We are the joint mapping service of several state survey offices, and we are preparing a tender for 150 unmanned survey aircraft a year. They will map river banks, roads and power lines. Most of our sites have no strip, so we need a fixed-wing drone that takes off and lands vertically. It flies its survey lines at 18 m/s.

With 3 kg of survey equipment it must fly for three hours, three minutes of hover included. It must also carry 5 kg on shorter flights. Take-off mass may never exceed 30 kg. Our usual camera weighs 1.2 kg. It is 110 mm square and 140 mm high, its lenses reach 26 mm lower, and it has a 1/4-20 thread in its top. It must look straight down.

Two people bring the aircraft in a van, so no piece may be larger than 2.4 by 1.7 m. They set it up with hand tools and change batteries between flights. The offices share spares, so whatever comes off must fit any other aircraft of the fleet.

It works outdoors and in showers, and must stand 4 g in gusts. It lands at up to 1 m/s on grass 50 mm high, which the blades must clear.

A crew member must be able to cut the power to every motor by hand, without reaching over or under a rotor, and also by radio. A lost radio link must not stop the motors in flight.

We know you as builders of small airframes, largely by hand, with no presses or moulding machines. Please answer each point with a value or a proposed test, because the bids are compared line by line.

**Design reasoning**

**Thirty kilograms that must both hover and glide**

The limits give four load cases:

- Hover at 30 kg: 294 N.
- Gust at 4 g: 1,177 N of lift.
- Touchdown at 1 m/s: ½ × 30 × 1² = 15 J.
- Cruise at 18 m/s: dynamic pressure 198 Pa.

| Choice | Alternative | Why it loses |
|---|---|---|
| Four fixed lift rotors, separate cruise propellers | Tilting rotors | Fewer motors, but a jammed tilt hinge prevents a normal landing |
| | Tail-sitter | Upright in an 8 m/s wind, 1.7 m² of wing catches about 75 N, a quarter of the weight |
| 4 m wing in three pieces | One-piece 2.4 m wing, same mean chord | Needs a lift coefficient of 1.4 at 18 m/s, about stall; 4 m needs 0.85 |
| 28 inch lift rotors | 22 inch | Hover power rises by 28/22, to 1,610 W a motor |
| | 30 inch | The rear disc would reach the wing's trailing edge |
| 1.2 mm sandwich shells | Solid glass, 1.2 mm | 2.3 instead of 0.6 kg/m²: shells of 13 kg, not 3.4 |

The price of fixed lift rotors is 2.9 kg of drives that idle in cruise.

**Lift rotors around the centre of mass**

The rotors stand 1,360 mm apart across and 1,520 mm along. The centre of mass lies 146 mm behind the leading edge, 41 mm behind the rotors' middle, so the rear pair carries 53%. At 30 kg a rear rotor gives 294 × 0.53 / 2 = 78 N of its 135 N. Scaled from 2.3 N m at 70 N, that needs 2.6 N m, against 2.4 N m lasting and 5 N m peak. Power is about 1,270 W of 1,300 W. With 5 kg and 23 Ah packs the centre of mass moves to 166 mm, and a rear rotor takes about 1,300 W. Whether the motors bear three minutes above their lasting torque must be worked out with their maker, and motor temperature must be tested.

The motors drive directly, each on two ball bearings. Three 1 kW cruise motors share 650 W. The two on the wing also help yaw in hover: 45 N at 414 mm gives 19 N m, more than the 10 N m of two lift rotors at peak torque.

**Booms and their saddles**

Each boom is a 25 mm square carbon tube with 2 mm walls. Full thrust, rounded up to 140 N, acts 785 mm ahead of the front saddle: 110 N m, or 84 MPa at a section modulus of 1,308 mm³. Two saddles, 195 mm apart, take this as a couple. The front one is lifted by 140 + 110/0.195 = 704 N, and its cap also takes the tilt, so the caps are 7075. Posts on both spars carry the saddles, and ribs on each side of the posts pass the moment into the shells. A bonded key stops the boom sliding.

**A wing that comes apart at 746 mm**

An outer panel lifts 300 N at 4 g, centred 1,300 mm out. At the mouth of its socket the 25 × 22 mm joiner sees 300 × 0.557 = 167 N m, or 272 MPa. That calls for 7075. The 40 × 36 mm main spar sees about 440 N m at the fuselage, or 204 MPa.

A dowel fixes the panel's angle and one M5 bolt locks it. The bolt's slotted tongue takes up 2.5 mm of bonding scatter each way. Tailplane halves slide on a joiner and a pin. Signal plugs mate as the modules go on.

**Control surfaces**

A servo turns each surface through equal 24 mm arms. The aileron is the largest: 198 Pa × 0.8 m × 0.076² m² × 0.2 (estimated coefficient) gives about 0.2 N m, against 0.7 N m rated.

**What each family is made of**

Three aircraft a week need one set of 38 shell moulds, each used three times a week.

| Pieces | Material | Process | What it asks of the shape |
|---|---|---|---|
| Skins, hatches, control surfaces | Glass fabric in epoxy on 1 mm foam | Laid up in female moulds, vacuum cured | Open halves, bonded edges |
| Bulkheads, trays, ribs, webs | Plywood, 3 and 2 mm | Laser-cut | Flat, with tabs or spar holes |
| Spars, booms | Carbon tube | Bought | Constant section |
| Tips, nacelles, tail fittings, hatch frames, control ribs | PA12 | Powder printed | Powder outlets in closed hollows |
| Saddles, motor mounts, posts | Aluminium 6061 | Milled | Open slots |
| Saddle caps, controller plates | Aluminium 7075 | Laser-cut | Flat |
| Firewalls, horns, tongues, tail clamps | Aluminium 6061 | Laser-cut | Flat |
| Wing joiners; bushes | Aluminium 7075; 6061 | Sawn tube; turned | Round |
| Distribution board | FR4 | Etched | Four heavy copper layers |

Motors, propellers, controllers, servos, packs, switches, autopilot, radios and connectors are bought.

**Three hours from two packs**

Two 44.4 V, 27 Ah packs hold 2,398 Wh. At 29.1 kg, cruise takes 650 × 3 = 1,950 Wh, hover about 224 Wh and the avionics about 78 Wh. That leaves 6%.

Hover at 30 kg draws about 105 A. One pack gives 135 A, so each has its own fuse, switch and cable pair, and either can carry the hover alone. At 30 kg the packs are of 23 Ah, though; one gives 115 A at the same rate, which its maker must confirm. The lift motors' leads run through rib windows and inside the booms. A connector between the saddles mates as the boom is set down. Hoses join the nose pitot tube and two flank ports to the airspeed sensor.

**Stopping seven motors**

Both battery switches latch and hold without a signal, so a lost link changes nothing. A stop button in the chin opens both, and so does a coded radio command. The button lies 360 mm from the nearest lift disc, but the hand comes in from ahead through a gap of 650 mm between the front discs. Radio should therefore be the first choice. The button must also move to a wing tip, 2,000 − 680 − 355 = 965 mm outside the lift discs; its two loops then need four more poles at the wing joint. Two things have to be worked out. The tip is 37 mm high and the button with its contacts 61 mm deep, so it must lie along the span, in a tip that leaves a way to its nut. And each loop needs a plug of its own, as one loose plug for both would stop all motors in flight. The model that follows has neither this move nor the longer legs given below; both hold up its release.

**Camera, legs and ground**

The camera hangs at 170 mm, close to the centre of mass, so payload hardly shifts the balance. Four isolators of 15 N/mm put it at 34 Hz, below the rotors' 63 Hz in hover. The aircraft flies nose up, so a printed wedge between the isolators' plate and the camera tilts it back by 3.5 degrees, and a tapered washer seats its screw. The screw sits 5 mm ahead of the isolators' middle, as the tilt swings the lenses aft by 10 mm, and they must stay over the belly's opening.

Two legs stand on rubber feet of 40 N/mm, and pads under the fins carry the tail. If the feet take all 15 J, they give √(15,000/40) = 19 mm, at 5.3 g.

**Building and serving it**

1. Bond the plywood frame, fit the electronics, push the spars through and close the fuselage halves.
2. Thread ribs and posts on the spars in a jig, lay the leads and close the wing shells.
3. Build outer panels, tail and booms on the bench.
4. Clamp the booms, slide on tail and panels, then bolt and tape the joints.
5. Fit cruise motors, camera and packs, set the balance, test without propellers, then fit them.

A boom comes off with eleven screws: eight in the saddle caps and three that free the tailplane half, which lies over the boom and must come off first. Packs slide aft and lift out through the front hatch, once two straps, two hatch screws, both main plugs and the pack stop with its two thumb screws are off.

**Answer to each point**

| Target | Verdict |
|---|---|
| 150 a year | One mould set is enough on paper; layup rate to be tested |
| 18 m/s | Lift coefficient 0.85 at 30 kg; to be tested in flight |
| 3 h with 3 kg, hover included | To be tested; rests on 650 W and 300 Wh/kg packs. Below 94% of their capacity they miss it, so their life must be worked out |
| 5 kg payload | Only with 23 Ah packs, for about 2.5 h, and once the balance is mended (see the end); the 27 Ah packs would make 31.1 kg |
| 30 kg | 29.1 kg with 3 kg, 29.9 kg with 5 kg, both calculated without the changes to button and legs, which may use up the last 0.1 kg and must be added; first shells to be weighed |
| Camera | Fits; its tilt in flight at 18 m/s is to be tested. Expect about (0.85 − 0.5) / 0.09 = 3.9 degrees nose up at 30 kg, as a flat-bottomed wing gives about 0.5 when level and 0.09 more per degree. With the camera alone, at 27.3 kg, it is (0.77 − 0.5) / 0.09 = 3.0 degrees. Square to the wing's flat underside the camera would miss straight down by as much; the wedge of 3.5 degrees leaves about half a degree either way. It comes out downward, so the aircraft must stand on a trestle |
| 2.4 × 1.7 m | Met: centre section 2,124 × 1,492 mm, booms 2,108 × 710 mm with the blades turned across them |
| Hand tools, battery change | Met: the screws take hexagon keys of 2 to 4 mm or are turned by hand; joint tape is renewed at each rigging |
| Shared spares | To be tested between jigs |
| Showers | To be tested; hatches have gaskets, but belly vents, the gap round the camera and tail slit are open. What shields the electronics from spray there must be worked out first |
| 4 g | To be proof-loaded |
| 1 m/s touchdown | To be drop-tested |
| 50 mm grass | Missed, as the blades clear it only in a level landing: 85 mm standing, 65 mm with the feet pressed in. A rolled landing can put all 15 J on one foot, which gives √(30,000/40) = 27 mm. That leaves 85 − 27 − 50 = 8 mm, and 1.5 degrees of roll bring a wing propeller into the grass. Legs 70 mm longer leave 78 mm over the grass, and the 10 degrees at which a wing tip then touches take 309 × tan 10° = 54 mm of it. Their sockets must be worked out first: if the grass drags at the foot with half of its 40 × 27 = 1,080 N, they see 540 × 0.193 = 104 N m instead of 66. So must the lift-off, as the aircraft would stand 4.9 degrees nose up. The 16 mm legs themselves then see 104,000 / 402 = 259 MPa, which calls for 7075 instead of 6061 |
| Stop by hand | Missed: the hand reaches over or under no rotor, but has to go through the 650 mm gap between running blades |
| Stop by radio | Met in the control receiver's range, where a command of half a second opens both switches. Open beyond it: the command relies on telemetry and autopilot, which only shuts the throttles, so the telemetry radio needs a way to the switches |
| Lost link | Met: the switches hold, and the autopilot flies home |

Two weak spots remain. The legs stand only 210 mm apart, so a wing tip touches at about 9 degrees of rocking; whether they must stand wider is to be settled with the longer legs. The centre of mass lies at the rear end of its range, a third of the mean chord, and must be checked on the first aircraft. With 5 kg and 23 Ah packs it lies beyond, at 166 mm or 38%. As only 0.1 kg is left for ballast, a place further forward must be found for payload or equipment before release.

design.py (build123d, millimetres) builds the pieces and their assembly, and ends with product, the parts list, where each made piece names the folder of its shop programs. Its other words: bodies: what moves as one, the first standing still; joins: how the copies of a body hold; joints: a tree, each at 0 in the pose drawn; loops: pins that close a linkage; cables: drawn only; order: each copy with the way it comes from, and how far; show: about six seconds of the product at work; carries: the load of its use; yearly: how many are made in a year; spec: the ratings, loads, sizes and flows of such a product; drives: what moves each axis; tools: tool points with their payload; balances: it walks, flies, swims or balances. Part 1 of 5:

FILE: design.py
"""Twin-boom VTOL survey aircraft. x runs along the span (+x is port), y aft from the wing's leading edge, z up from the fins' pads.

Sizes hold with the wing's flat underside level. The legs reach 55 below the pads, so on the floor the aircraft stands 2.2 degrees nose up (STANCE).
"""

import math
from collections import namedtuple
from functools import cache

from build123d import *


BOND = 0.1  # glue line
SEAT = 0.4  # play of a tube that is bonded in a laser-cut or printed hole
FIT = 0.3  # play of a tab in its slot
PLY, RIB = 3, 2  # plywood frames and ribs
# Every shell is a sandwich, laid up in a female mould and cured under vacuum: glass cloth of 110 g/m2 in epoxy, at 45 degrees,
# on each side of a 1 mm PMI foam core. With its paint it weighs 600 g/m2
SKIN = 1.2
LINING = SKIN + BOND  # ribs and fittings begin so far under the outer face
PRINT_WALL, LIP = 1, 10  # hollow printed tips, and how far their lips reach into the shells
UPPER, LOWER = 1, -1
CLEAR = {3: 3.4, 4: 4.5, 5: 5.5, 8: 8.5}  # clearance holes
SINK = 2.24  # ISO 10642 head over its thread

# ---------------------------------------------------------------- fuselage
# y, half width, belly, widest line, deck, fullness (2 is an ellipse)
HULL = [(-510, 7, 153, 160, 167, 2), (-503, 24, 137, 160, 182, 2), (-485, 46, 117, 162, 203, 2.1), (-450, 75, 95, 168, 232, 2.2),
        (-390, 108, 73, 178, 268, 2.3), (-300, 138, 56, 190, 302, 2.3), (-200, 157, 48, 202, 325, 2.3), (-80, 166, 45, 212, 340, 2.3),
        (60, 169, 45, 217, 347, 2.3), (300, 168, 47, 220, 350, 2.3), (535, 160, 65, 227, 351, 2.3), (740, 142, 100, 242, 351, 2.3),
        (900, 123, 138, 261, 350, 2.3), (1110, 99, 198, 291, 348, 2.3), (1250, 81, 238, 305, 346, 2.2), (1400, 52, 266, 308, 343, 2.1),
        (1490, 33, 276, 309, 342, 2)]
NOSE_Y, STERN_Y, PITOT_Z, PUSHER_Z = HULL[0][0], HULL[-1][0], HULL[0][3], HULL[-1][3]
HATCHES = [(-130, 185, 90), (228, 400, 80), (440, 650, 92), (688, 880, 82)]  # front, rear, half width
HATCH_GAP, HATCH_SCREW_IN, HATCH_SEAT = 0.3, 17, (11, 16, 4)  # a flush screw at each end of a hatch; its seat's spigot, flange and height
FRAME_LAP, LEDGE, FRAME_T, FRAME_BOSS = 6, 8, 1.2, (11, 9)  # the frame is bonded under the skin, and its ledge carries the gasket
GASKET, GASKET_GAP = (5, 2), 1.4  # width and free thickness; what the screws press it to
STRAPS = [(-62, 141), (107, 123), (335, 114), (550, 140), (782, 121)]  # y, half width
STRAP_W, STRAP_T = 48, 1.5
COMPASS_Y, COMPASS = 1010, (40, 34, 12)
WHIP_Y, WHIP_D, WHIP_H = 1220, 14, 158
ANTENNA_FLANGE, ANTENNA_SKIRT, ANTENNA_SLOPE = (24, 2), (16, 8), 3.5  # the mount of each antenna's jack: diameter and depth; the skin's slope
SMA, SMA_PITCH, SMA_HEXAGON, SMA_OUT, SMA_FERRULE = 6.35, 25.4 / 36, (8, 2), 9, (4.5, 14)  # SMA bulkhead jack, 1/4-36 UNS
PITOT_D, PITOT_OUT, PITOT_IN = 6, 30, 45
PITOT_SLEEVE, PITOT_SLEEVE_Y, NOSE_CAP_Y = (10, 5.8, 20), -503, -495  # the pitot tube pulls out of its sleeve in the nose cap, with its hose
STATIC_Y, STATIC_PORT, STATIC_FLANGE = 780, (6, 2, 16), (12, 1.5)  # flush in both flanks, where the air has flight speed
VENT_X, VENT_D, VENTS = 17, 22, (-364, -334, 700, 730, 760)  # cooling air in and out of the belly

# ---------------------------------------------------------------- flying surfaces
# Each is drawn with X along its span and its flat face on Z = 0.
Foil = namedtuple("Foil", "x le chord top low nose tail kink")  # leading edge, chord, heights of crest, flat face, nose and tail edge, end of the flat
EDGE = 2 * SKIN + BOND  # trailing edges
FLAT_FROM = 0.05  # of the chord

WING_Z, HALF_SPAN = 230, 2000
ROOT = Foil(215, 0, 530, 62, 0, 18, 0, 1)
JOINT = Foil(746, 0, 476, 56, 0, 16, 0, 1)
TIP = Foil(1930, 0, 314, 37, 0, 11, 0, 1)
FILLET = [Foil(90, -110, 652, 86, -24, 18, 0, 1), Foil(140, -72, 609, 74, -13, 18, 0, 1), Foil(165, -40, 575, 68, -7, 18, 0, 1),
          Foil(180, -17, 551, 65, -3, 18, 0, 1), Foil(195, -5, 537, 63, -1, 18, 0, 1), ROOT]
TAPE_W, TAPE_T = 48, 0.4
WINGLET_BULGE = 6
# X is the height over the wing's flat face, Z points inboard
WINGLET = [Foil(4, 14, 294, 50, -3, 0, -EDGE / 2, 0.6), Foil(24, 30, 280, 46, -6, 0, -EDGE / 2, 0.6), Foil(42, 56, 252, 24, -6, 0, -EDGE / 2, 0.6),
           Foil(70, 100, 210, 13, -6, 0, -EDGE / 2, 0.6), Foil(130, 190, 146, 10, -5, 0, -EDGE / 2, 0.6), Foil(172, 256, 100, 8, -4, 0, -EDGE / 2, 0.6),
           Foil(188, 305, 59, 5, -3, 0, -EDGE / 2, 0.6), Foil(196, 352, 16, 2.5, -2.5, 0, -EDGE / 2, 0.6)]
WINGLET_SPAN = (48, 165)  # of its shells, between the printed wing tip and cap

HINGE_Z, HINGE_GAP = 10, 0.6  # hinge axes over the flat face; half of the gap
TAIL_Z, ELEVATOR_Y, FIN_X, RUDDER_Y = 327, 1425, 702, 1450
TAIL_ROOT = Foil(90, 1160, 330, 28, 0, HINGE_Z, HINGE_Z - EDGE / 2, 0.81)
TAIL_TIP = Foil(FIN_X, 1290, 215, 22, 0, HINGE_Z, HINGE_Z - EDGE / 2, 0.63)
# The stub has a degree of draft; it is cut off at the stern, where cooling air and water leave by a slit of 2 mm
STUB_ROOT, STUB_TIP = Foil(-10, 1156, 344, 29.5, -1.5, HINGE_Z, HINGE_Z - EDGE / 2, 0.79), TAIL_ROOT._replace(chord=338, kink=0.79)
STUB_WEB = 4  # fills the crease under the stub, which the cloth could not follow: its height
PAD_T = 5
# X is the depth under the tailplane, Z points outboard: depth, leading edge, chord, crest, flat face, end of the flat
FIN = [Foil(x, le, chord, top, low, HINGE_Z, HINGE_Z - EDGE / 2, kink) for x, le, chord, top, low, kink in [
    (-136, 1520, 36, 13, 7, 0.7), (-128, 1420, 132, 16, 4, 0.7), (-112, 1355, 192, 19, 1, 0.7), (-75, 1305, 230, 23, 0, 0.7),
    (-10, 1265, 255, 26, 0, 0.73), (80, 1285, 232, 26, 0, 0.72), (230, 1335, 175, 23, 0, 0.66), (290, 1365, 135, 21, 0, 0.64),
    (TAIL_Z - PAD_T, 1400, 72, 18, 0, 0.7)]]
AILERON_SPAN, AILERON_AT, RUDDER_SPAN = (1050, 1850), 0.8, (50, 265)
FIN_SPAN = (-85, RUDDER_SPAN[1])  # of its shells, between the printed cap and foot
END_GAP, NOSE_BEVEL = 1.5, 28  # at the ends of a control surface; its nose falls back so many degrees on each side, for its throw

# ---------------------------------------------------------------- booms and drives
BOOM_X, BOOM, BOOM_WALL, BOOM_Y = 680, 25, 2, (-710, 1390)
LIFT_Y = (-655, 865)
CRUISE_X, CRUISE_Z = 414, 13
NACELLE_D, NACELLE_Y = 66, (-24, 8)
NACELLE_BLEND, BLEND_BASE = [(6, 32, 45), (40, 28, 54), (80, 19, 58.5), (120, 8, 58)], 20  # on the wing behind the nacelle: y, half width, top
PUSHER_NACELLE = 18
BLADE_BACK, BLADE_FACE = [(0.38, 0.1), (0.26, 0.85), (-0.1, 0.85), (-0.62, 0.1)], [(-0.62, -0.1), (-0.1, -0.3), (0.26, -0.5), (0.38, -0.1)]  # of chord and thickness
# r, chord, thickness
LIFT_BLADE = [(14, 22, 8), (30, 30, 8), (48, 50, 8), (80, 72, 7), (140, 66, 5.5), (220, 51, 4), (300, 36, 2.6), (343, 28, 2), (355, 14, 1.4)]
LIFT_PITCH, LIFT_STEEPEST = 234, 22  # 28 x 9.2 inch
CRUISE_BLADE = [(9, 15, 8), (30, 22, 7), (65, 37, 5.5), (105, 36, 4.2), (155, 28, 3), (200, 17, 1.8), (216, 7, 1.2)]
CRUISE_PITCH, CRUISE_STEEPEST = 254, 34  # 17 x 10 inch
LIFT_ANGLES = (45, 62, 8, 74)  # port front, port rear, starboard front, starboard rear
CRUISE_ANGLES = (6, -23, 52)  # port, starboard, pusher
STUB_X, STUB_Y, STUB_D, STUB_H = 404, 207, 22, 30
# base: its thickness; length of a pillar; the cap's screws: thread, x and y, depth; the cap and its window; the thread of the base's screws
Clamp = namedtuple("Clamp", "width length base pillar thread screws tap cap window base_thread")
# The two saddles of a boom take its moment as a couple. Full thrust at the front rotor alone lifts the front one with 700 N and tilts it with 25 N m:
# 700 N in each front screw, 310 MPa in the cap's bar, which is 7075, and 170 MPa in the base.
SADDLE = Clamp(38, 36, 4, 9, 3, (15.6, 13.5), 9, 2.5, (22, 18), 4)
CLAMP = Clamp(42, 44, 6, 10, 3, (16.5, 17), 9, 3, (22, 16), 4)  # motor mounts
CLAMP_SLOT, CLAMP_GAP = BOOM + 0.2, 0.5
POST_TOP, POST_SCREW_Y, POST_TAP = 62, 10, 11  # the saddles' seat over the wing's flat face
BOOM_Z = WING_Z + POST_TOP + SADDLE.base + BOOM / 2
BOOM_KEY = (14, SADDLE.window[1] - SEAT, SADDLE.cap)  # bonded on the boom, it lies in the front cap's window
FIREWALL_T, FIREWALL_CIRCLE, FIREWALL_BORE, CRUISE_TURN = 3, 57, 16, 45  # a cruise motor is turned so that an opening of its base lies below
LEAD_HOLE, LEAD_AT = 12, (0, -18.8)  # in the firewall, behind that opening: for the phase leads
LEAD_BUSH = (LEAD_HOLE - BOND, 10.2, FIREWALL_T)
# bell, stator, base and its thickness, bolt circle and thread, bearing (bore, outside, width), top of the bell, propeller seat and its height, teeth
Motor = namedtuple("Motor", "bell stator base base_t circle thread bearing top seat height teeth")
LIFT_MOTOR = Motor(96, 86, 72, 7, 32, 4, (12, 21, 5), 37, 32, 42, 24)
CRUISE_MOTOR = Motor(50, 42, 44, 6, 30, 3, (8, 16, 5), 41, 22, 47, 12)
LIFT_HUB, HUB_PLATE, LIFT_HUB_CIRCLE, LIFT_SPIGOT = (42, 14), (36, 2), 23, 10
CRUISE_HUB, CRUISE_STUD = (26, 12), 26
# Each lift controller is screwed to the plate that closes its motor's mount, in the rotor's wash. Its leads run inside the boom
LIFT_ESC, LIFT_ESC_OFF, CRUISE_ESC = (35, 84, 19), 90, (30, 66, 14)  # off: from the motor toward the wing
GROMMET, GROMMET_FLANGE, GROMMET_OFF = (15.6, 19), (20, 24, 1.2), 159  # where the leads leave the boom's underside
GROMMETS_Y = (LIFT_Y[0] + GROMMET_OFF, LIFT_Y[1] - GROMMET_OFF)
# A connector between the saddles mates as the boom is set down: its y, and its mouth over the wing's flat face; width, length and height of its parts
BOOM_PLUG_Y, BOOM_PLUG_Z = 238, 58
BOOM_SOCKET, BOOM_PLUG_NOSE, BOOM_PLUG_BODY, BOOM_PLUG_NECK = (16, 44, 38), (10, 36, 12), (20, 48), (14, 30, 19)
# across the poles, thickness, the socket's and the plug's body, the plug's nose, from pole to pole
Connector = namedtuple("Connector", "long wide socket plug nose pitch")
MAIN_PLUG, XT90, XT60 = Connector(34, 16, 22, 22, 13, 16), Connector(21, 10.5, 21, 14, 12, 11), Connector(16, 8, 16, 8, 7, 7.2)
SIGNAL_PLUG, SIGNAL_NOSE, SIGNAL_LEAD_IN, SIGNAL_WAY = (14, 8, 14), (10, 4, 6), 0.8, 6  # the way is the lead's, behind the seat's shoulder

# ---------------------------------------------------------------- spars and joints
# The rear, outer and tail spars are sleeve tubes: their bores take a stock tube with play.
Spar = namedtuple("Spar", "d bore y z")
MAIN_SPAR, MAIN_SPAR_END = Spar(40, 36, 130, 27), 718
REAR_SPAR = Spar(16, 14.3, 325, 16)
OUTER_SPAR, OUTER_SPAR_END = Spar(28, 25.2, MAIN_SPAR.y, MAIN_SPAR.z), 1350
TIP_SPAR, TIP_SPAR_SPAN, REDUCER_FLANGE = Spar(16, 14, MAIN_SPAR.y, 24), (1280, 1860), 3  # carries on from the outer spar
TAIL_SPAR, TAIL_SPAR_END, TAIL_JOINER = Spar(12, 10.2, 1345, 9.5), 685, (10, 6, 600)
PIN_SLEEVE, PIN_SLEEVE_L, TAIL_PIN = Spar(10, 8.2, 1235, TAIL_SPAR.z), 70, (8, 6, 300)  # sets the tailplane's incidence
FIN_SPAR, FIN_SPAR_SPAN = Spar(10, 8, 1415, 8.2), (-20, TAIL_Z - PAD_T)  # stands on the pad
INNER_END, OUTER_START = JOINT.x - PLY, JOINT.x + PLY
JOINER, JOINER_SPAN, DOWEL, DOWEL_SPAN = (25, 22), (545, 950), (14, 12), (660, 880)  # the joiner bears 270 MPa at 4 g
BUSH_L, BUSH_X, SLEEVE_SEAT, LEAD_IN = 18, 552, 8, 0.5  # a sleeve joins the wing joiner's two bushes
# A tongue on the outer panel is screwed into a block on the centre wing; its slot takes up the scatter of the bonding.
LOCK_X, LOCK_Y, LOCK_Z, LOCK_PLAY = 727, 172, 8, 2.5
TONGUE, TONGUE_T, TONGUE_HEAD = (20, 716), 3, (30, 14)  # width and tip; the head behind the outer rib
LOCK_BLOCK = (714, 146, 186, 24)  # inner end, front, rear, top
DOUBLER = 66  # plywood rings that lengthen the main spar's bond in the side plates
# A tongue on each tailplane's root rib is screwed to the stub's rib, and takes the fin's side load of 32 N off the plugs.
TAIL_LOCK_AT, TAIL_LOCK_L, TAIL_LOCK_Y, TAIL_TONGUE = (80, 1328), 20, (1318, 1353), (14, 7)  # the screw; block and collar; width, and from the screw to the tip
TAIL_TONGUE_Z, TAIL_COLLAR = 3, 16
POST_T, POST_WALL, POST_HALF = 16, 3.5, 16  # half: of the head's length
POST_LIGHTENING = (22, 14)  # in the rear post: height over the spar, diameter
POST_WINDOWS = {MAIN_SPAR: 36.4, REAR_SPAR: 32.4}  # in the upper shell: length
ARM, ARM_WALL, ARM_RING, ARM_WINDOW = (22, 20), 2.5, 30, (80, 92)  # the wing nacelle's
STERN_SPIGOT = 28  # the tail nacelle's, inside the hull
AILERON_PLUG, ELEVATOR_PLUG, RUDDER_PLUG = (202, 12), (1291, HINGE_Z), (1368, HINGE_Z)  # y, z
# The ribs carry the air's load from the shells to the spars; upper and lower shell close a torsion box. Each rib is placed by its inboard face.
INNER_RIBS, OUTER_RIBS, TAIL_RIBS = (376, 450, 560), (870, 1046, 1226, 1340, 1510, 1680, 1856), (140, 320, 500)
BOOM_RIBS = (BOOM_X - POST_T / 2 - PLY, BOOM_X + POST_T / 2)
RIB_RIM, WING_WINDOWS, BOOM_RIB_WINDOWS, TAIL_WINDOWS = 5, [(42, 100), (165, 296), (345, 420)], [(50, 95), (190, 262)], [(1256, 1332), (1358, 1410)]  # front and rear
FITTING_X, FITTING_Y, FITTING_Z, LUG, JAW_PLAY, JAW_WALL = 660, (1295, 1390), -48, (20, 17.5), 0.3, 2.5
TAIL_BOLTS, TAIL_BOLT_Z, TAIL_BOLT_L, PEGS, PEG = (1311, 1382), -38, 45, (1330, 1363), (6, 12, 4)  # under the boom; the pegs' diameter, length and taper
TAIL_CLAMP_T, TAIL_CLAMP_TOP, HEEL = 3, -8, 4  # the clamp stands on two heels and presses the boom into the jaw
LUGS = [(FITTING_X, TAIL_SPAR.y - LUG[0] / 2, TAIL_SPAR.y + LUG[0] / 2), (FIN_X - SIGNAL_PLUG[2] - JAW_WALL, TAIL_SPAR.y, RUDDER_PLUG[0] + LUG[0] / 2)]  # for spar and socket
FIN_BLOCK, FIN_BLOCK_H, FIN_BOSS = (-22, 46, 1296, 1426), 15, (12, 27)
FIN_RIBS = (FIN_BLOCK[0] - RIB, FIN_BLOCK[1], 160)
PAD = (54, 11, 1430)  # length, width, y

# ---------------------------------------------------------------- servos and linkages
SERVO, SERVO_AXIS, SERVO_EARS, SERVO_PITCH = (15, 35.5, 32.5), 8.5, 48.5, 42  # 15 mm wing servo
SERVO_TOP, EAR_AT, EAR_T = 4, 12, 2  # from the plane of the arm
BAY, BAY_SHIFT, BAY_DEPTH, BAY_FLANGE, COVER_T = (64, 58), 17, 10, 4, 2
BAY_HOLES = [(i * (BAY[0] / 2 - 4), j * (BAY[1] / 2 - 4)) for i in (-1, 1) for j in (-1, 1)]
CRANK, HORN_T, HORN_ROOT, PIN, PIN_HOLE = 24, 2, (8, 32), 2, 2.05
CLEVIS, ROD_SHORT = (6, 22), 25  # across, pin to end; the rod is so much shorter than the link
CLIP = (1.5, 4, 0.4)  # DIN 6799: groove, outside, thickness
HINGE_D, HINGE_L, HINGE_BOSS, HINGE_IN = 4.4, 20, 8, 7  # the end hinges lie so far in
HORN_SLOT = 4  # in the lower shell; the horn's bonding fillet closes it

# ---------------------------------------------------------------- inside the fuselage
BULKHEADS, CONE_RIM = (-385, -160, 418, 900, 1130), 14  # front faces; width of the last, which is a ring
SIDE_X, SIDE_Z, SIDE_TOP, TAB = 80, (96, 256), 290, 24
SIDE_NOSE, TRAY_NOSE, TAPER_Y = (122, 225), 55, -320  # side plates and battery tray narrow toward the nose
BATTERY_TRAY_Z, BATTERY_TRAY_END, BATTERY_TABS = 102, 20, (-270, -185, -120, -68)
TRAY_Z, TRAY_START, TRAY_TABS = 200, 108, (125, 245, 385)
FLOOR, DECK = BATTERY_TRAY_Z + PLY, TRAY_Z + PLY
# The packs slide forward on the flat tray, under a padded roof; a stop, which is screwed down under the hatch, pushes them against the nose bulkhead.
# They have no leads: a keyed socket lies in each rear face. A pack is drawn aft by its loop, and lifted level by the strap over its middle;
# the opening ahead of the main spar is 230 long, and the pack's diagonal 221 over its round edges.
PACK, PACK_EDGE, PACK_ROOM, PACK_SOCKET_Z = (79, 185, 132), 8, 0.8, 90  # the room is beside it
PACK_X = SIDE_X - PACK_ROOM - PACK[0] / 2
PACK_WEBBING, PACK_LOOP, PACK_STRAP = (22, 1.5), (56, 18, 55), (125, 32, 8)  # loop: across, proud, height of its middle; the strap's recess
PACK_PAD, PACK_SQUEEZE = (100, 30, 6), 1.5
PACK_END, ROOF_Z, ROOF_TABS = BULKHEADS[0] + PLY + PACK[1], FLOOR + PACK[2] + PACK_PAD[2] - PACK_SQUEEZE, (-295, -218)
PACK_STOP, PACK_STOP_FOOT, PACK_SCREW_X, PACK_PLAY = (110, 40), 72, 20, 4  # face, foot's width; slots take packs so much longer or shorter
PLUG_WINDOW = (-138, -55, 124, 240)  # in the side plates: the main plugs and their leads are laid out through it while the packs are changed
BATTERY_SWITCH, BATTERY_SWITCH_AT = (48, 62, 18), (51, 168)
# A 1 m/s touchdown (13 J) presses both feet in by 18 mm, at 5 g. The wing propellers clear the floor by 85, and a wing tip touches before they do.
LEG, LEG_AT, LEG_TOP, LEG_L, LEG_TAP, FOOT = 16, (105, -20), 135, 140, 20, (50, 50, 8, 16)  # the foot's diameter, height, edge and stud
LEG_HOLE = LEG + 2
LEG_BEAM, LEG_SLEEVE, LEG_CHEEK, SOCKET_WALL = (28, 72), (24, 95, 6), (60, 140), 3  # width and underside; diameter, mouth and floor; length and top
CAMERA, CAMERA_Y, CAMERA_PLATE_T, CAMERA_PIN = (110, 140), 170, 3, 25
CAMERA_HUB, CAMERA_ARM, CAMERA_WINDOW = 68, 18, CAMERA[0] + 6
ISOLATOR, ISOLATOR_STUD, ISOLATORS = 15, 10, [(i * 68, CAMERA_Y + j * 42) for i in (-1, 1) for j in (-1, 1)]
CAMERA_TOP = DECK + ISOLATOR
# The aircraft flies 3.0 to 3.9 degrees nose up: a wedge under the camera plate levels the camera, and a tapered washer seats its screw
CAMERA_WEDGE, CAMERA_SCREW = (60, 6), (12.3, 19)  # diameter, thickness in the middle; the screw's head over the camera, its length
CAMERA_FORE = 5  # the screw lies so far ahead of the isolators' middle, as the tilt swings the lenses aft
CAMERA_TILT = Pos(0, -CAMERA_FORE, 0) * Rot(3.5, 0, 0) * Pos(0, 0, -CAMERA_WEDGE[1])  # from the plate to the camera
BOARD, BOARD_Y, BOARD_T, STANDOFF = (130, 110), 290, 2, 10
BOARD_HOLES = [(i * 59, j * 49) for i in (-1, 1) for j in (-1, 1)]
BATTERY_POSTS = [(s * x, y) for s in (1, -1) for x, y in ((28, -46), (46, -30))]  # plus and minus of each pack
POST, CABLE_LUG = (12, 9, 7, 2.5), (12, 2, 8.5, 28)  # diameter and height, and its spigot's; palm and its thickness, barrel, length
LIFT_OUTLETS, CRUISE_OUTLETS, SENSE_PLUG = [(s * 57, y) for s in (1, -1) for y in (-8, 15)], [(20, 9), (-20, 9), (0, 9)], (-36, 52)
LUG_CHANNEL, SHROUD_WALL, SHROUD_H, SHROUD_END = CABLE_LUG[0] + 0.6, 2, 19, 76  # each lug lies in a channel of its own, under a lid, and turns 2 degrees at most
SHROUD_SCREWS, SHROUD_BOSS = [(s * 35, -35) for s in (1, -1)], (7, 10)
SOLDER_PIN, SOLDER_PLAY = {XT90: 6, XT60: 4.3}, 0.2
CRUISE_ESC_AT, CABLE_HOLE, FEED_HOLES = (60, 214), (91, 176, 10), [(30, 350), (-30, 350), (0, 400)]
# width, length, height, x, y on the equipment tray
REGULATOR, REGULATOR_AT = (36, 52, 14), (30, 386)
AVIONICS = {"Servo bus": (44, 60, 14, 0, 472), "Airspeed sensor": (24, 44, 12, 56, 476), "Control receiver": (24, 44, 12, 58, 610),
            "Satellite receiver": (44, 60, 14, -20, 745), "Telemetry radio": (34, 58, 14, 40, 820)}
BUS_SOCKETS = (10, (-21, -7, 7, 21))  # x and y on its top
PUSHER_ESC_AT, AUTOPILOT, AUTOPILOT_Y, DAMPER = (-55, 490), (45, 95, 17), 560, (12, 5)
UNIT_PAD = (20, 40, 3)
# The stop button lies in a well in the chin, where it is reached from ahead, but only through the 650 mm gap between the front rotor discs.
STOP_AT, STOP_WELL, STOP_PANEL = (-425, 114), 60, 2
STOP_THREAD, STOP_COLLAR, STOP_HEAD, STOP_RISE, STOP_NUT = (16, 9.5), (20, 5), (30, 14), 27, (20, 4)
STOP_TRAVEL, STOP_DEPTH, STOP_BLOCK, STOP_TAB = 4, 28, (8.8, 17.8), (2.8, 0.5, 6)

FOOT_Z, PAD_END = LEG_TOP - LEG_L, PAD[2] + PAD[0] / 2
NOSE_UP = math.degrees(math.atan2(FOOT[1] - FOOT_Z, PAD_END - LEG_AT[1] - FOOT[0] / 2 + FOOT[2]))
STANCE = Pos(0, PAD_END, 0) * Rot(-NOSE_UP, 0, 0) * Pos(0, -PAD_END, 0)


# ================================================================ shapes that several pieces share
def block(x0, x1, y0, y1, z0, z1):
    return Solid.make_box(x1 - x0, y1 - y0, z1 - z0, Plane((x0, y0, z0)))


def rod(d, start, end):
    way = Vector(end) - Vector(start)
    return Solid.make_cylinder(d / 2, way.length, Plane(start, z_dir=way))


def prism(corners, way):
    return Solid.extrude(Face(Wire.make_polygon(corners)), way)


def plug_seat(x0, x1, y, z, grow=0.0):
    """Takes the body of a signal plug or socket that points along X."""
    width, height = (size + SEAT + 2 * grow for size in SIGNAL_PLUG[:2])
    return block(x0, x1, y - width / 2, y + width / 2, z - height / 2, z + height / 2)


def upright(width, length, radius, z0, z1):
    """A bar along Z with round corners."""
    with BuildPart() as bar:
        with BuildSketch(Plane.XY.offset(z0)):
            RectangleRounded(width, length, radius)
        extrude(amount=z1 - z0)
    return bar.part


def between(a, b, x):
    """The row at x on the straight line from row a to row b."""
    f = (x - a[0]) / (b[0] - a[0])
    row = [u + (v - u) * f for u, v in zip(a, b)]
    return Foil(*row) if isinstance(a, Foil) else row


def faired(rows, count):
    """Rows at even steps on fair curves through the given ones, which never overshoot them."""
    steps = [math.hypot(b[0] - a[0], b[1] - a[1]) for a, b in zip(rows, rows[1:])]
    rates = [[(v - u) / h for u, v in zip(a, b)] for a, b, h in zip(rows, rows[1:], steps)]
    slopes = [rates[0], *([2 * p * q / (p + q) if p * q > 0 else 0 for p, q in zip(a, b)] for a, b in zip(rates, rates[1:])), rates[-1]]
    out = []
    for i in range(count):
        s, k = i * sum(steps) / (count - 1), 0
        while k < len(steps) - 1 and s > steps[k]:
            s, k = s - steps[k], k + 1
        t, h = s / steps[k], steps[k]
        row = [(1 + 2 * t) * (1 - t) ** 2 * a + t * (1 - t) ** 2 * h * p + t * t * (3 - 2 * t) * b + t * t * (t - 1) * h * q
               for a, b, p, q in zip(rows[k], rows[k + 1], slopes[k], slopes[k + 1])]
        out.append(Foil(*row) if isinstance(rows[0], Foil) else row)
    return out


@cache
def finely(rows):
    return faired(rows, 300)


def row_at(rows, x):
    fine = finely(tuple(rows))
    return next(between(a, b, x) for a, b in zip(fine, fine[1:]) if b[0] >= x - 1e-6)


def crest(f, u):
    """The point of the curved face at u of the chord: the NACA four-digit thickness form over a flat bottom."""
    form = 2.969 * math.sqrt(u) - 1.26 * u - 3.516 * u ** 2 + 2.843 * u ** 3 - 1.036 * u ** 4
    base = f.nose + (f.tail + EDGE - f.nose) * u
    return Vector(f.x, f.le + f.chord * u, base + (f.top - base) * form)


def chin(f, wall=0.0, nose=None):
    """Control points of the curve from the flat face up to the nose, a wall further in; at the nose the wall may be deeper."""
    front, low, flat = f.le + (wall if nose is None else nose), f.low + wall, f.le + f.chord * FLAT_FROM
    return [Vector(f.x, y, z) for y, z in ((flat, low), (front + 0.35 * (flat - front), low), (front, low + 0.3 * (f.nose - low)), (front, f.nose))]


def inside(f, u, wall, beside=None):
    """The point that lies a wall under the crest; beside is the next foil, where the face leans along the span."""
    t = math.sqrt(u)
    run = (crest(f, (t + 1e-4) ** 2) - crest(f, max(t - 1e-4, 0) ** 2)).normalized()
    inward = Vector(0, run.Z, -run.Y) if u else Vector(0, 1, 0)
    lean = (crest(beside, u) - crest(f, u)).dot(inward) / (beside.x - f.x) if beside else 0
    return crest(f, u) + inward * wall * math.hypot(1, lean)


def floor_at(f, y):
    """The height of the flat face, which rises to the tail edge behind its kink."""
    kink = f.le + f.chord * (f.kink if f.kink < 0.99 else FLAT_FROM)
    return f.low + (f.tail - f.low) * max(y - kink, 0) / (f.le + f.chord - kink)


def back(f, wall=0.0, beside=None, end=1.0):
    """The curved face, from the nose to that part of the chord."""
    roots = [k / 12 for k in range(13)]
    return Edge.make_spline([inside(f, t * t * end, wall, beside) for t in roots], parameters=roots)


def belly(f, wall=0.0, beside=None, end=1.0):
    """The flat face and the chin, from that part of the chord to the nose."""
    rear, nose = f.le + f.chord * end, chin(f, wall, inside(f, 0, wall, beside).Y - f.le)
    corners = [Vector(f.x, y, floor_at(f, y) + wall) for y in (rear, *([f.le + f.chord * f.kink] if f.kink < end - 0.01 else []))] + nose[:1]
    return [*(Edge.make_line(a, b) for a, b in zip(corners, corners[1:])), Edge.make_bezier(*nose)]


def foil(f, wall=0.0, beside=None, end=1.0):
    top, under = back(f, wall, beside, end), belly(f, wall, beside, end)
    return Wire([top, Edge.make_line(top @ 1, under[0] @ 0), *under])


def neighbours(foils):
    return zip(foils, [*foils[1:], foils[-2]])


def panel(*foils, ruled=True):
    return Solid.make_loft([foil(f) for f in foils], ruled)


def hollow_end(f, wall, least):
    """The part of the chord behind which the room between both walls is lower than least."""
    return next(k / 200 for k in range(199, 0, -1) if inside(f, k / 200, wall).Z - floor_at(f, f.le + f.chord * k / 200) - wall >= least)


def room(*foils, wall=SKIN, least=0.2):
    """The hollow of a panel."""
    end = min(hollow_end(f, wall, least) for f in foils)
    return Solid.make_loft([foil(f, wall, beside, end) for f, beside in neighbours(foils)], len(foils) == 2)


def skin(side, *foils):
    """A panel's upper (1) or lower (-1) shell. The two meet at the nose and lie on each other at the tail edge.
    A glass tape inside the nose joins them there; it is not drawn"""
    sections = []
    for f, beside in neighbours(foils):
        outer, inner = ([back(f, wall, beside)] if side > 0 else belly(f, wall, beside) for wall in (0, SKIN))
        sections.append(Wire([*outer, Edge.make_line(outer[-1] @ 1, inner[-1] @ 1), *(edge.reversed() for edge in inner[::-1]), Edge.make_line(inner[0] @ 0, outer[0] @ 0)]))
    return Solid.make_loft(sections, len(foils) == 2)


def wing_at(x):
    return between(ROOT, JOINT, x) if x <= JOINT.x else between(JOINT, TIP, x)


def hull_point(row, angle):
    y, half, belly, widest, deck, full = row
    c, s = math.cos(math.radians(angle)), math.sin(math.radians(angle))
    r = (abs(c) ** full + abs(s) ** full) ** (-1 / full)
    return Vector(half * r * c, y, widest + (deck - widest if s > 0 else widest - belly) * r * s)


def hull_loft(rows):
    rings = [Edge.make_spline([hull_point(row, 180 + 15 * k) for k in range(24)], periodic=True, parameters=list(range(25))) for row in rows]
    return Solid.make_loft([Wire([ring]) for ring in rings])


def inset(y, wall):
    """The hull's row at y, a wall further in."""
    ahead, row, behind = (row_at(HULL, min(max(v, NOSE_Y), STERN_Y)) for v in (y - 2, y, y + 2))
    half, keel, deck = (wall * math.hypot(1, (behind[i] - ahead[i]) / (behind[0] - ahead[0])) for i in (1, 2, 4))
    return (y, row[1] - half, row[2] + keel, row[3], row[4] - deck, row[5])


@cache
def hull(wall=0.0):
    """With a wall: the room inside, which is open at both ends."""
    stations = [row[0] for row in faired(HULL, 72)]
    past = BOND * bool(wall)
    return hull_loft([inset(y, wall) for y in (stations[0] - past, *stations[1:-1], stations[-1] + past)])


def hull_slice(y0, y1, wall=0.0):
    return hull_loft([inset(y0 + (y1 - y0) * k / 4, wall) for k in range(5)])


def hull_height(x, y, side=UPPER):
    """Of the deck or the belly."""
    _, half, keel, widest, deck, full = row_at(HULL, y)
    return widest + ((deck if side == UPPER else keel) - widest) * (1 - abs(x / half) ** full) ** (1 / full)


def arch(first, second):
    """The section between two rows of points."""
    steps = list(range(len(first)))
    return Wire([Edge.make_spline(first, parameters=steps), Edge.make_line(first[-1], second[-1]), Edge.make_spline(second[::-1], parameters=steps), Edge.make_line(second[0], first[0])])


def fin_at(x):
    return row_at(FIN, x)


def tail_at(x):
    return between(TAIL_ROOT, TAIL_TIP, x)


def stub_at(x):
    return between(STUB_ROOT, STUB_TIP, x)


def winglet_at(x):
    return row_at(WINGLET, x)


def sections(section, x0, x1, count):
    return [section(x0 + (x1 - x0) * k / (count - 1)) for k in range(count)]


def strap(y, half):
    with BuildPart() as band:
        arches = []
        for at in (y - STRAP_W / 2, y, y + STRAP_W / 2):
            row = row_at(HULL, at)
            end = next(a / 10 for a in range(900) if hull_point(row, a / 10).X <= half)
            sides = []
            for lift in (BOND, BOND + STRAP_T):
                over = (at, row[1] + lift, row[2], row[3], row[4] + lift, row[5])
                sides.append([hull_point(over, end + (180 - 2 * end) * k / 12) for k in range(13)])
            arches.append(arch(*sides))
        add(Solid.make_loft(arches))
    return band.part


def blade(rows, pitch, steepest, z):
    """One blade along +X that pulls toward +Z as it turns anticlockwise."""
    rings = []
    for r, chord, thick in faired(rows, 12):
        twist = min(steepest, math.degrees(math.atan(pitch / (2 * math.pi * r))))
        across = Plane((r, 0, z), x_dir=(0, math.cos(math.radians(twist)), math.sin(math.radians(twist))), z_dir=(1, 0, 0))
        back, face = ([across.from_local_coords((u * chord, v * thick)) for u, v in side] for side in (BLADE_BACK, BLADE_FACE))
        rings.append(Wire([Edge.make_bezier(*back), Edge.make_line(back[-1], face[0]), Edge.make_bezier(*face), Edge.make_line(face[-1], back[0])]))
    return Solid.make_loft(rings)


def other(place):
    """The same place on the starboard side."""
    (x, y, z), (a, b, c) = place.position, place.orientation
    return Location((-x, y, z), (a, -b, -c))


def both(*places):
    return [*places, *map(other, places)]


def starboard(piece):
    with BuildPart() as twin:
        add(piece.mirror(Plane.YZ))
    return twin.part


WING, TAIL = Pos(0, 0, WING_Z), Pos(0, 0, TAIL_Z)
WINGLET_UP = Plane((HALF_SPAN - WINGLET_BULGE, 0, 0), x_dir=(0, 0, 1), z_dir=(-1, 0, 0)).location
FIN_AT = Plane((FIN_X, 0, TAIL_Z), x_dir=(0, 0, -1), z_dir=(1, 0, 0)).location


# ================================================================ control surfaces
# at: on the hinge axis in the plane of the horn; span and hinges along that axis; link: from the servo's axis to the hinge;
# section gives the foil at a place along the span, and foils are those that the shells are lofted through
Control = namedtuple("Control", "name at span hinges link throw section foils")
AILERON_X, ELEVATOR_X, RUDDER_X = 1300, 200, 110  # the horns
AILERON_SWEEP = math.atan(AILERON_AT * (TIP.chord - JOINT.chord) / (TIP.x - JOINT.x))
INNER_FOILS, OUTER_FOILS, TAIL_FOILS, FIN_FOILS = (ROOT, wing_at(JOINT.x - BOND)), (wing_at(JOINT.x + BOND), TIP), (TAIL_ROOT, TAIL_TIP), sections(fin_at, *FIN_SPAN, 26)


def control_surface(name, at, span, middle, link, throw, section, foils):
    """It has a hinge at each end, and those in the middle."""
    x0, x1 = (x - at.position.X for x in span)
    return Control(name, at, (x0, x1), (x0 + HINGE_IN, *middle, x1 - HINGE_IN), link, throw, section, foils)


AILERON = control_surface("aileron", Pos(AILERON_X, AILERON_AT * wing_at(AILERON_X).chord, HINGE_Z) * Rot(0, 0, math.degrees(AILERON_SWEEP)),
                          AILERON_SPAN, [150], 125, 20, wing_at, OUTER_FOILS)
ELEVATOR = control_surface("elevator", Pos(ELEVATOR_X, ELEVATOR_Y, HINGE_Z), (TAIL_ROOT.x, FIN_X), [200], 125, 25, tail_at, TAIL_FOILS)
RUDDER = control_surface("rudder", Pos(RUDDER_X, RUDDER_Y, HINGE_Z), RUDDER_SPAN, [], 75, 25, fin_at, FIN_FOILS)
CONTROLS = [(WING, AILERON), (TAIL, ELEVATOR), (FIN_AT, RUDDER)]


def bay_at(control):
    """The middle of the servo's cover, on the flat face."""
    return control.at * Pos(-BAY_SHIFT, SERVO_AXIS - SERVO[1] / 2 - control.link, -HINGE_Z) * Rot(0, 0, 90)


def bay_opening(control, grow=0.0):
    return bay_at(control) * upright(*(size + FIT + 2 * grow for size in BAY), 4 + FIT / 2 + grow, -40, 5)


def cut_out(control, past=(0, 0), grow=0.0):
    """What the fixed surface leaves free for the moving one; past lets it run out at an end."""
    return control.at * block(control.span[0] - past[0] - grow, control.span[1] + past[1] + grow, -HINGE_GAP - grow, 200, -60, 60)


def behind_nose(control, depth=0.0, past=0.0):
    """All that lies behind the moving surface's bevelled nose, or so much deeper; the hinge's axis is X."""
    lean = math.radians(NOSE_BEVEL)
    x0, x1, front = control.span[0] + END_GAP - past, control.span[1] - END_GAP + past, HINGE_GAP + depth / math.cos(lean)
    top = [(front + 60 * math.tan(lean), 60), (200, 60)]
    return prism([(x0, y, z) for y, z in [(front, 0), *top, *((y, -z) for y, z in top[::-1])]], (x1 - x0, 0, 0))


def horn_slot(width=HORN_SLOT):
    ends = (width - HORN_T) / 2
    return block(-width / 2, width / 2, HORN_ROOT[0] - ends, HORN_ROOT[1] + ends, -60, 1 + BOND)


def hinge_holes(control):
    """In the nose: diameter, mouth and bottom."""
    return [(HINGE_D + 0.6, (x, 0, 0), (x, 6, 0)) for x in control.hinges]


def trimmed(shell, openings=(), holes=()):
    with BuildPart() as piece:
        add(shell)
        for opening in (*openings, *(rod(*sizes) for sizes in holes)):
            add(opening, mode=Mode.SUBTRACT)
    return piece.part


def make_control_shell(control, side):
    """Half of an aileron, elevator or rudder, with its origin on the hinge's axis. The halves meet there and at the tail edge, and close a torsion box."""
    (x0, x1), home = control.span, control.at.inverse()
    ahead = block(x0 + 1.2, x1 - 1.2, 0, 20, *sorted((side * BOND / 2, side * 30))) - behind_nose(control, SKIN, 10)
    with BuildPart() as shell:
        add([home * skin(side, *control.foils), home * room(*control.foils, wall=SKIN / 2) & ahead])
        add(behind_nose(control), mode=Mode.INTERSECT)
    return trimmed(shell.part, [horn_slot()] * (side == LOWER), hinge_holes(control))


def headroom(control, x, y):
    """Floor and ceiling for what lies between the shells at x and y from the hinge, as heights over its axis."""
    at = (control.at * Pos(x, y, 0)).position
    f = control.section(at.X)
    here, behind = (crest(f, (at.Y + step - f.le) / f.chord) for step in (0, 0.1))
    return floor_at(f, at.Y) + LINING - HINGE_Z, here.Z - LINING / (behind - here).normalized().Y - HINGE_Z


def make_control_rib(control, x):
    """Its origin lies on the hinge's axis. At x = 0 it holds the horn, elsewhere a hinge."""
    def limits(y):
        floors, ceilings = zip(*(headroom(control, x + s * HINGE_BOSS / 2, y) for s in (1, -1)))
        return max(floors), min(ceilings)

    lean = math.radians(NOSE_BEVEL)
    nose, tail = HINGE_GAP + LINING / math.cos(lean), next(y for y in range(HINGE_L, 100) if limits(y)[1] - limits(y)[0] < 2)
    low, high = (nose + abs(z) * math.tan(lean) for z in limits(8))
    roof = [(y, limits(y)[1]) for y in (high + (tail - high) * k / 4 for k in range(5))]
    with BuildPart() as rib_:
        with BuildSketch(Plane.YZ):
            with BuildLine():
                Spline(*roof)
                Polyline(roof[-1], (tail, limits(tail)[0]), (low, limits(low)[0]), (nose, 0), roof[0])
            make_face()
        extrude(amount=HINGE_BOSS / 2, both=True)
        boss = rod(HINGE_BOSS - 2 * BOND, (0, 0, 0), (0, HINGE_L, 0)) if x else block(-3, 3, 0, HORN_ROOT[1] + 3, -30, 30)
        add(boss + block(-RIB / 2, RIB / 2, -1, 100, -31, 31), mode=Mode.INTERSECT)
        add(rod(HINGE_D + BOND, (0, 0, 0), (0, HINGE_L + 0.5, 0)) if x else horn_slot(HORN_T + 2 * BOND), mode=Mode.SUBTRACT)
    return rib_.part


def make_hinge_web(control, x0, x1):
    """Closes the fixed surface ahead of the hinge, from x0 to x1 along it."""
    places = [x0 + (x1 - x0) * k / 6 for k in range(7)]
    roof = [(x, headroom(control, x, -HINGE_GAP)[1]) for x in places]
    outline = Face(Wire.make_polygon([(x0, LINING - HINGE_Z), (x1, LINING - HINGE_Z), *(roof[::-1] if control is RUDDER else (roof[-1], roof[0]))]))
    return plate(outline, [hole(x, 0, HINGE_D + 2 * BOND) for x in control.hinges], Plane.XZ.offset(HINGE_GAP), RIB)


def make_hinge_block():
    """Bonded ahead of the web and on the lower shell."""
    with BuildPart() as anchor:
        with BuildSketch(Plane.XZ.offset(HINGE_GAP + RIB)):
            Circle(HINGE_BOSS / 2)
            Rectangle(HINGE_BOSS, HINGE_Z - LINING, align=(Align.CENTER, Align.MAX))
            Circle((HINGE_D + BOND) / 2, mode=Mode.SUBTRACT)
        extrude(amount=HINGE_L - RIB - HINGE_GAP)
    return anchor.part


# ================================================================ wing, tailplane and fins: an upper and a lower shell on ribs and tube spars
def over_crest(f, y):
    """The face of an antenna's mount that stands at y."""
    return round(crest(f, (y - f.le) / f.chord).Z + ANTENNA_FLANGE[1] + BOND, 2)


STUB_Z, WHIP_Z = over_crest(wing_at(STUB_X), STUB_Y) + BOND, TAIL_Z + over_crest(stub_at(0), WHIP_Y)
ANTENNA_HOLE = ANTENNA_SKIRT[0] + 2 * BOND


def upright_hole(d, x, y, grow=0.0):
    return rod(d + 2 * grow, (x, y, -40), (x, y, 400))


def nacelle_blend(wall=0.0):
    arches = []
    for y, half, top in NACELLE_BLEND:
        curve = Edge.make_ellipse(half - wall, top - BLEND_BASE, Plane((CRUISE_X, y, BLEND_BASE - wall), x_dir=(1, 0, 0), z_dir=(0, -1, 0)), 0, 180)
        arches.append(Wire([curve, Edge.make_line(curve @ 1, curve @ 0)]))
    return Solid.make_loft(arches)


def inner_openings(side, grow=0.0):
    """For the nacelle; above for the posts, the boom's socket and the antenna; below for the lock bolt and a drain."""
    half = NACELLE_D / 2 + 2 * BOND + grow
    windows = [*((spar.y, length) for spar, length in POST_WINDOWS.items()), (BOOM_PLUG_Y, BOOM_SOCKET[1] + SEAT)] * (side == UPPER)
    holes = [(ANTENNA_HOLE, STUB_X, STUB_Y)] if side == UPPER else [(13, LOCK_X, LOCK_Y), (5, BOOM_X, 280)]
    return [*(upright_hole(*sizes, grow) for sizes in holes), block(CRUISE_X - half, CRUISE_X + half, -10, NACELLE_Y[1] + BOND + grow, -40, 100),
            *(block(BOOM_X - (POST_T + SEAT) / 2 - grow, BOOM_X + (POST_T + SEAT) / 2 + grow, y - length / 2 - grow, y + length / 2 + grow, -40, 100) for y, length in windows)]


def make_inner_wing_shell(side):
    with BuildPart() as shell:
        add(skin(side, *INNER_FOILS))
        if side == UPPER:
            add(nacelle_blend() - room(*INNER_FOILS, wall=SKIN / 2))
            add(nacelle_blend(SKIN), mode=Mode.SUBTRACT)
    return trimmed(shell.part, inner_openings(side))


def outer_openings(side, grow=0.0):
    return [cut_out(AILERON, grow=grow), *[bay_opening(AILERON, grow)] * (side == LOWER)]


def make_outer_wing_shell(side):
    return trimmed(skin(side, *OUTER_FOILS), outer_openings(side))


def tailplane_openings(side, grow=0.0):
    """The lower shell is open for the servo and the tail fitting's lugs."""
    play = 2 * BOND + grow
    return [bay_opening(ELEVATOR, grow), *(block(x - play, FIN_X + 10, y0 - play, y1 + play, -40, 5) for x, y0, y1 in LUGS)] * (side == LOWER)


def make_tailplane_shell(side):
    return trimmed(skin(side, *TAIL_FOILS), [cut_out(ELEVATOR, (5, 5)), *tailplane_openings(side)])


def fin_openings(side, grow=0.0):
    """The upper shell is the outboard one, and has a hole for the thumb screw's boss; the other is open for the servo and the fin block."""
    (x0, x1, y0, y1), play = FIN_BLOCK, 2 * BOND + grow
    if side == UPPER:
        return [cut_out(RUDDER, (0, 30), grow), upright_hole(FIN_BOSS[0], -TAIL_SPAR.z, TAIL_SPAR.y, play)]
    return [cut_out(RUDDER, (0, 30), grow), bay_opening(RUDDER, grow), block(x0 - play, x1 + play, y0 - play, y1 + play, -40, 5)]


def make_fin_shell(side):
    return trimmed(skin(side, *FIN_FOILS), fin_openings(side))


WINGLET_FOILS = sections(winglet_at, *WINGLET_SPAN, 16)


def make_winglet_shell(side):
    """The upper shell is the inboard one."""
    return trimmed(skin(side, *WINGLET_FOILS))


def lip(section, x0, x1):
    """On a printed tip: it is bonded between the shells."""
    return room(section(x0), section(x1), wall=LINING, least=3) - room(section(x0 - 1), section(x1 + 1), wall=LINING + PRINT_WALL, least=1)


def powder_holes(x, z, d, *places):
    return [rod(d, (x - 3, y, z), (x + 3, y, z)) for y in places]


@cache
def make_port_wing_tip():
    """Hollow; it turns up into the winglet, and the wall at its root is the wing's last rib."""
    end, foot, seam = HALF_SPAN - WINGLET_BULGE, WINGLET[0].x, WINGLET_SPAN[0]
    with BuildPart() as tip:
        add([panel(TIP, TIP._replace(x=end)), lip(wing_at, TIP.x - LIP, TIP.x + PRINT_WALL / 2),
             WINGLET_UP * panel(*sections(winglet_at, foot, seam, 7), ruled=False), WINGLET_UP * lip(winglet_at, seam - PRINT_WALL / 2, seam + LIP)])
        add(room(TIP._replace(x=TIP.x + 1.2 * PRINT_WALL), TIP._replace(x=end - PRINT_WALL), wall=PRINT_WALL, least=1), mode=Mode.SUBTRACT)
        add(WINGLET_UP * room(*sections(winglet_at, foot + 2 * PRINT_WALL, seam - 1.2 * PRINT_WALL, 7), wall=PRINT_WALL, least=1), mode=Mode.SUBTRACT)
        add([*powder_holes(TIP.x, 17, 20, 60, 110, 160), *(WINGLET_UP * opening for opening in powder_holes(seam, 6, 12, 120, 160))], mode=Mode.SUBTRACT)
    return tip.part


@cache
def make_port_winglet_cap():
    seam = WINGLET_SPAN[1]
    with BuildPart() as cap:
        add([panel(*sections(winglet_at, seam, WINGLET[-1].x, 9), ruled=False), room(winglet_at(seam - LIP / 2), winglet_at(seam + PRINT_WALL / 2), wall=LINING, least=3)])
    return cap.part


@cache
def make_port_fin_cap():
    seam = FIN_SPAN[0]
    with BuildPart() as cap:
        add([panel(*(f for f in faired(FIN, 40) if f.x < seam - 5), fin_at(seam), ruled=False), lip(fin_at, seam - PRINT_WALL / 2, seam + LIP)])
        add(room(*sections(fin_at, seam - 27, seam - 1.2 * PRINT_WALL, 4), wall=PRINT_WALL, least=1), mode=Mode.SUBTRACT)
        add(powder_holes(seam, HINGE_Z + 1, 12, 1365, 1400, 1435), mode=Mode.SUBTRACT)
    return cap.part


@cache
def make_port_fin_foot():
    """The fin's spar passes through it to the pad."""
    seam, sole = FIN_SPAN[1], FIN[-1].x
    with BuildPart() as foot:
        add([panel(*sections(fin_at, seam, sole, 8), ruled=False), lip(fin_at, seam - LIP, seam + PRINT_WALL / 2) & block(0, sole, 0, RUDDER_Y - HINGE_L - 1, 0, 30)])
        add(room(*sections(fin_at, seam + 2 * PRINT_WALL, sole - 14, 6), wall=1.2 * PRINT_WALL, least=1), mode=Mode.SUBTRACT)
        add([rod(FIN_SPAR.d + SEAT, (seam - 1, *FIN_SPAR[2:]), (sole + 1, *FIN_SPAR[2:])), *powder_holes(seam, HINGE_Z, 10, 1375, 1395)], mode=Mode.SUBTRACT)
    return foot.part

def rib_outline(f, rear=None):
    """The room between the shells as arcs and lines in y and z, back to the tail edge or to rear."""
    end = (rear - f.le) / f.chord if rear else hollow_end(f, LINING, 2.5)
    roof, (*flats, nose) = [inside(f, (k / 18) ** 2.8 * end, LINING) for k in range(19)], belly(f, LINING, end=end)
    roof[-1] -= (roof[-1] - roof[-2]) * (roof[-1].Y - (flats[0] @ 0).Y) / (roof[-1].Y - roof[-2].Y)
    arcs = [*(roof[k:k + 3] for k in range(0, 18, 2)), *([nose @ ((k + j) / 6) for j in range(3)] for k in (0, 2, 4))]
    corners = [roof[-1], flats[0] @ 0, *(flat @ 1 for flat in flats)]
    return Face(Wire([*(Edge.make_three_point_arc(*((p.Y, p.Z) for p in arc)) for arc in arcs), *Wire.make_polygon([(p.Y, p.Z) for p in corners], close=False).edges()]))


def rib_windows(f, windows, rear=None):
    """For lightness and for the leads; they keep a rim all round."""
    openings, low = [], LINING + RIB_RIM
    for y0, y1 in windows:
        y0, y1 = max(y0, f.le + 0.08 * f.chord), min(y1, (rear or f.le + 0.82 * f.chord) - 2 * RIB_RIM)
        if y1 - y0 > 4 * RIB_RIM:
            high = [inside(f, (y - f.le) / f.chord, low).Z for y in (y0, y1)]
            corners = Face(Wire.make_polygon([(y0, low), (y1, low), (y1, high[1]), (y0, high[0])]))
            openings.append(corners.fillet_2d(min(8, round(0.4 * (min(high) - low))), corners.vertices()))
    return openings


def rib(f, seats, windows, thickness=RIB, rear=None):
    """It stands from X = 0 outboard; f is the smaller of its two sections."""
    return plate(rib_outline(f, rear), [*seats, *rib_windows(f, windows, rear)], Plane.YZ, thickness)


def spar_seats(*spars):
    return [hole(spar.y, spar.z, spar.d + SEAT) for spar in spars]


def make_inner_rib(x, thickness=RIB, windows=WING_WINDOWS):
    return rib(wing_at(x + thickness), spar_seats(MAIN_SPAR, REAR_SPAR), windows, thickness)


def make_root_rib():
    """One lies in the fuselage's fillet, and one against it in the wing."""
    return make_inner_rib(ROOT.x, PLY)


def make_boom_rib():
    """On each side of the posts: they pass the boom's couple from the spars into the shells."""
    return make_inner_rib(BOOM_RIBS[1], PLY, BOOM_RIB_WINDOWS)


def make_joint_rib():
    seats = [*spar_seats(MAIN_SPAR._replace(d=JOINER[0]), REAR_SPAR._replace(d=DOWEL[0])), slot_for(*AILERON_PLUG, *SIGNAL_PLUG[:2]),
             slot_for(LOCK_Y, LOCK_Z + TONGUE_T / 2, TONGUE[0] + 1, TONGUE_T + 0.5)]
    return rib(wing_at(OUTER_START), seats, [WING_WINDOWS[0], (222, 296), WING_WINDOWS[2]], PLY)


def make_outer_rib(k):
    """Those ahead of the aileron end at the hinge's web."""
    x = OUTER_RIBS[k]
    f, spars = wing_at(x + RIB), [OUTER_SPAR if x < OUTER_SPAR_END else TIP_SPAR, *[REAR_SPAR._replace(d=DOWEL[0])] * (x < DOWEL_SPAN[1])]
    rear = AILERON_AT * f.chord - (HINGE_GAP + RIB) / math.cos(AILERON_SWEEP) if AILERON_SPAN[0] < x < AILERON_SPAN[1] else None
    return rib(f, spar_seats(*spars), WING_WINDOWS[:2], rear=rear)


def make_tail_rib(k):
    x = TAIL_RIBS[k]
    return rib(tail_at(x + RIB), spar_seats(TAIL_SPAR, *[PIN_SLEEVE] * (x < TAIL_ROOT.x + PIN_SLEEVE_L)), TAIL_WINDOWS, rear=ELEVATOR_Y - HINGE_GAP - RIB)


def make_fin_rib(k):
    """The first two are bonded to the fin block's ends."""
    x = FIN_RIBS[k]
    return rib(fin_at(x + RIB * (x > 0)), spar_seats(FIN_SPAR) * (x > 0), [(1330, 1400)], rear=RUDDER_Y - HINGE_GAP - RIB if x > RUDDER_SPAN[0] else None)


def web_span(control, x0, x1):
    """Along the hinge, between the ribs at x0 and x1."""
    return [(x - control.at.position.X) / control.at.x_axis.direction.X + s * FIT for x, s in ((x0, 1), (x1, -1))]


def make_aileron_web():
    return make_hinge_web(AILERON, *web_span(AILERON, OUTER_RIBS[1] + RIB, OUTER_RIBS[-1]))


def make_elevator_web():
    return make_hinge_web(ELEVATOR, *web_span(ELEVATOR, TAIL_ROOT.x + RIB, FIN_X - RIB))


def make_rudder_web():
    return make_hinge_web(RUDDER, *web_span(RUDDER, FIN_RIBS[1] + RIB, FIN_SPAN[1]))


def make_fin_pad():
    with BuildPart() as pad:
        with BuildSketch():
            SlotOverall(PAD[0], PAD[1], rotation=90)
        extrude(amount=PAD_T)
    return pad.part


# ================================================================ fuselage
def flank(y):
    return Vector(row_at(HULL, y)[1], y, row_at(HULL, y)[3])


STATIC_AT = Plane(flank(STATIC_Y), z_dir=(flank(STATIC_Y + 5) - flank(STATIC_Y - 5)).cross(Vector(0, 0, -1))).location  # Z points in


def from_below(d, x, y, z):
    return d, (x, y, z - d / 2), (x, y, z + d)


def from_above(d, x, y, z):
    return d, (x, y, z + 1), (x, y, z - 8)


FUSELAGE_HOLES = [*(from_below(VENT_D, VENT_X, y, hull_height(VENT_X, y, LOWER)) for y in VENTS), from_below(LEG_HOLE, *LEG_AT, hull_height(*LEG_AT, LOWER)),
                  from_below(9, *TAIL_LOCK_AT, TAIL_Z), from_above(6, 0, COMPASS_Y, hull_height(0, COMPASS_Y)), from_above(ANTENNA_HOLE, 0, WHIP_Y, WHIP_Z - ANTENNA_FLANGE[1]),
                  (STATIC_PORT[0] + 2 * BOND, STATIC_AT.position, (STATIC_AT * Pos(0, 0, 6)).position)]


def deck_point(x, y, depth=0.0):
    """So far under the deck, square to it."""
    slope = hull_height(x + 0.5, y) - hull_height(x - 0.5, y)
    return Vector(x, y, hull_height(x, y)) + Vector(slope, 0, -1).normalized() * depth


def hatch_edge(hatch, y, grow=0.0):
    """The x of the opening's side, grow further out along the deck."""
    return hatch[2] + grow * (deck_point(hatch[2] + 1, y) - deck_point(hatch[2] - 1, y)).normalized().X


def hatch_stations(hatch, grow=0.0):
    front, rear = hatch[0] - grow, hatch[1] + grow
    return [front + (rear - front) * k / 6 for k in range(7)]


def deck_patch(hatch, grow, top, bottom):
    """A layer of the deck, between two depths, that is grow larger all round than the hatch's opening."""
    return Solid.make_loft([arch(*([deck_point(hatch_edge(hatch, y, grow) * (k / 6 - 1), y, depth) for k in range(13)] for depth in (top, bottom)))
                            for y in hatch_stations(hatch, grow)])


FILLET_FOILS = [*faired(FILLET, 8), wing_at(ROOT.x + 25)]  # the mould runs on past the wing's root


def hull_width(y, z):
    _, half, _, widest, deck, full = row_at(HULL, y)
    return half * (1 - ((z - widest) / (deck - widest)) ** full) ** (1 / full)


def stub_web(wall=0.0):
    """It stands on the hull, under the stub, and rounds off into the stub's nose."""
    front, radius, low = stub_at(70).le + 0.5 + wall, 10 - wall, TAIL_Z - 3 * STUB_WEB
    start = front + radius
    stations = [start + (STERN_Y - start) * k / 10 for k in range(11)]
    side = [Vector(hull_width(y, TAIL_Z + floor_at(STUB_TIP, y) - STUB_WEB) - wall, y, low) for y in stations]
    nose, stern = Vector(side[0].X - radius, front, low), side[-1] + (0, 1, 0)
    ends = Wire.make_polygon([stern, (-5, stern.Y, low), (-5, front, low), nose], close=False)
    outline = Wire([Edge.make_tangent_arc(nose, (1, 0, 0), side[0]), Edge.make_spline([*side[:-1], stern]), *ends.edges()])
    return Solid.extrude(Face(outline), (0, 0, TAIL_Z + HINGE_Z - low))


@cache
def fuselage_body():
    """The hull, with the port wing's fillet and tail stub."""
    return hull().fuse(WING * panel(*FILLET_FOILS, ruled=False), TAIL * panel(STUB_ROOT, STUB_TIP), stub_web())
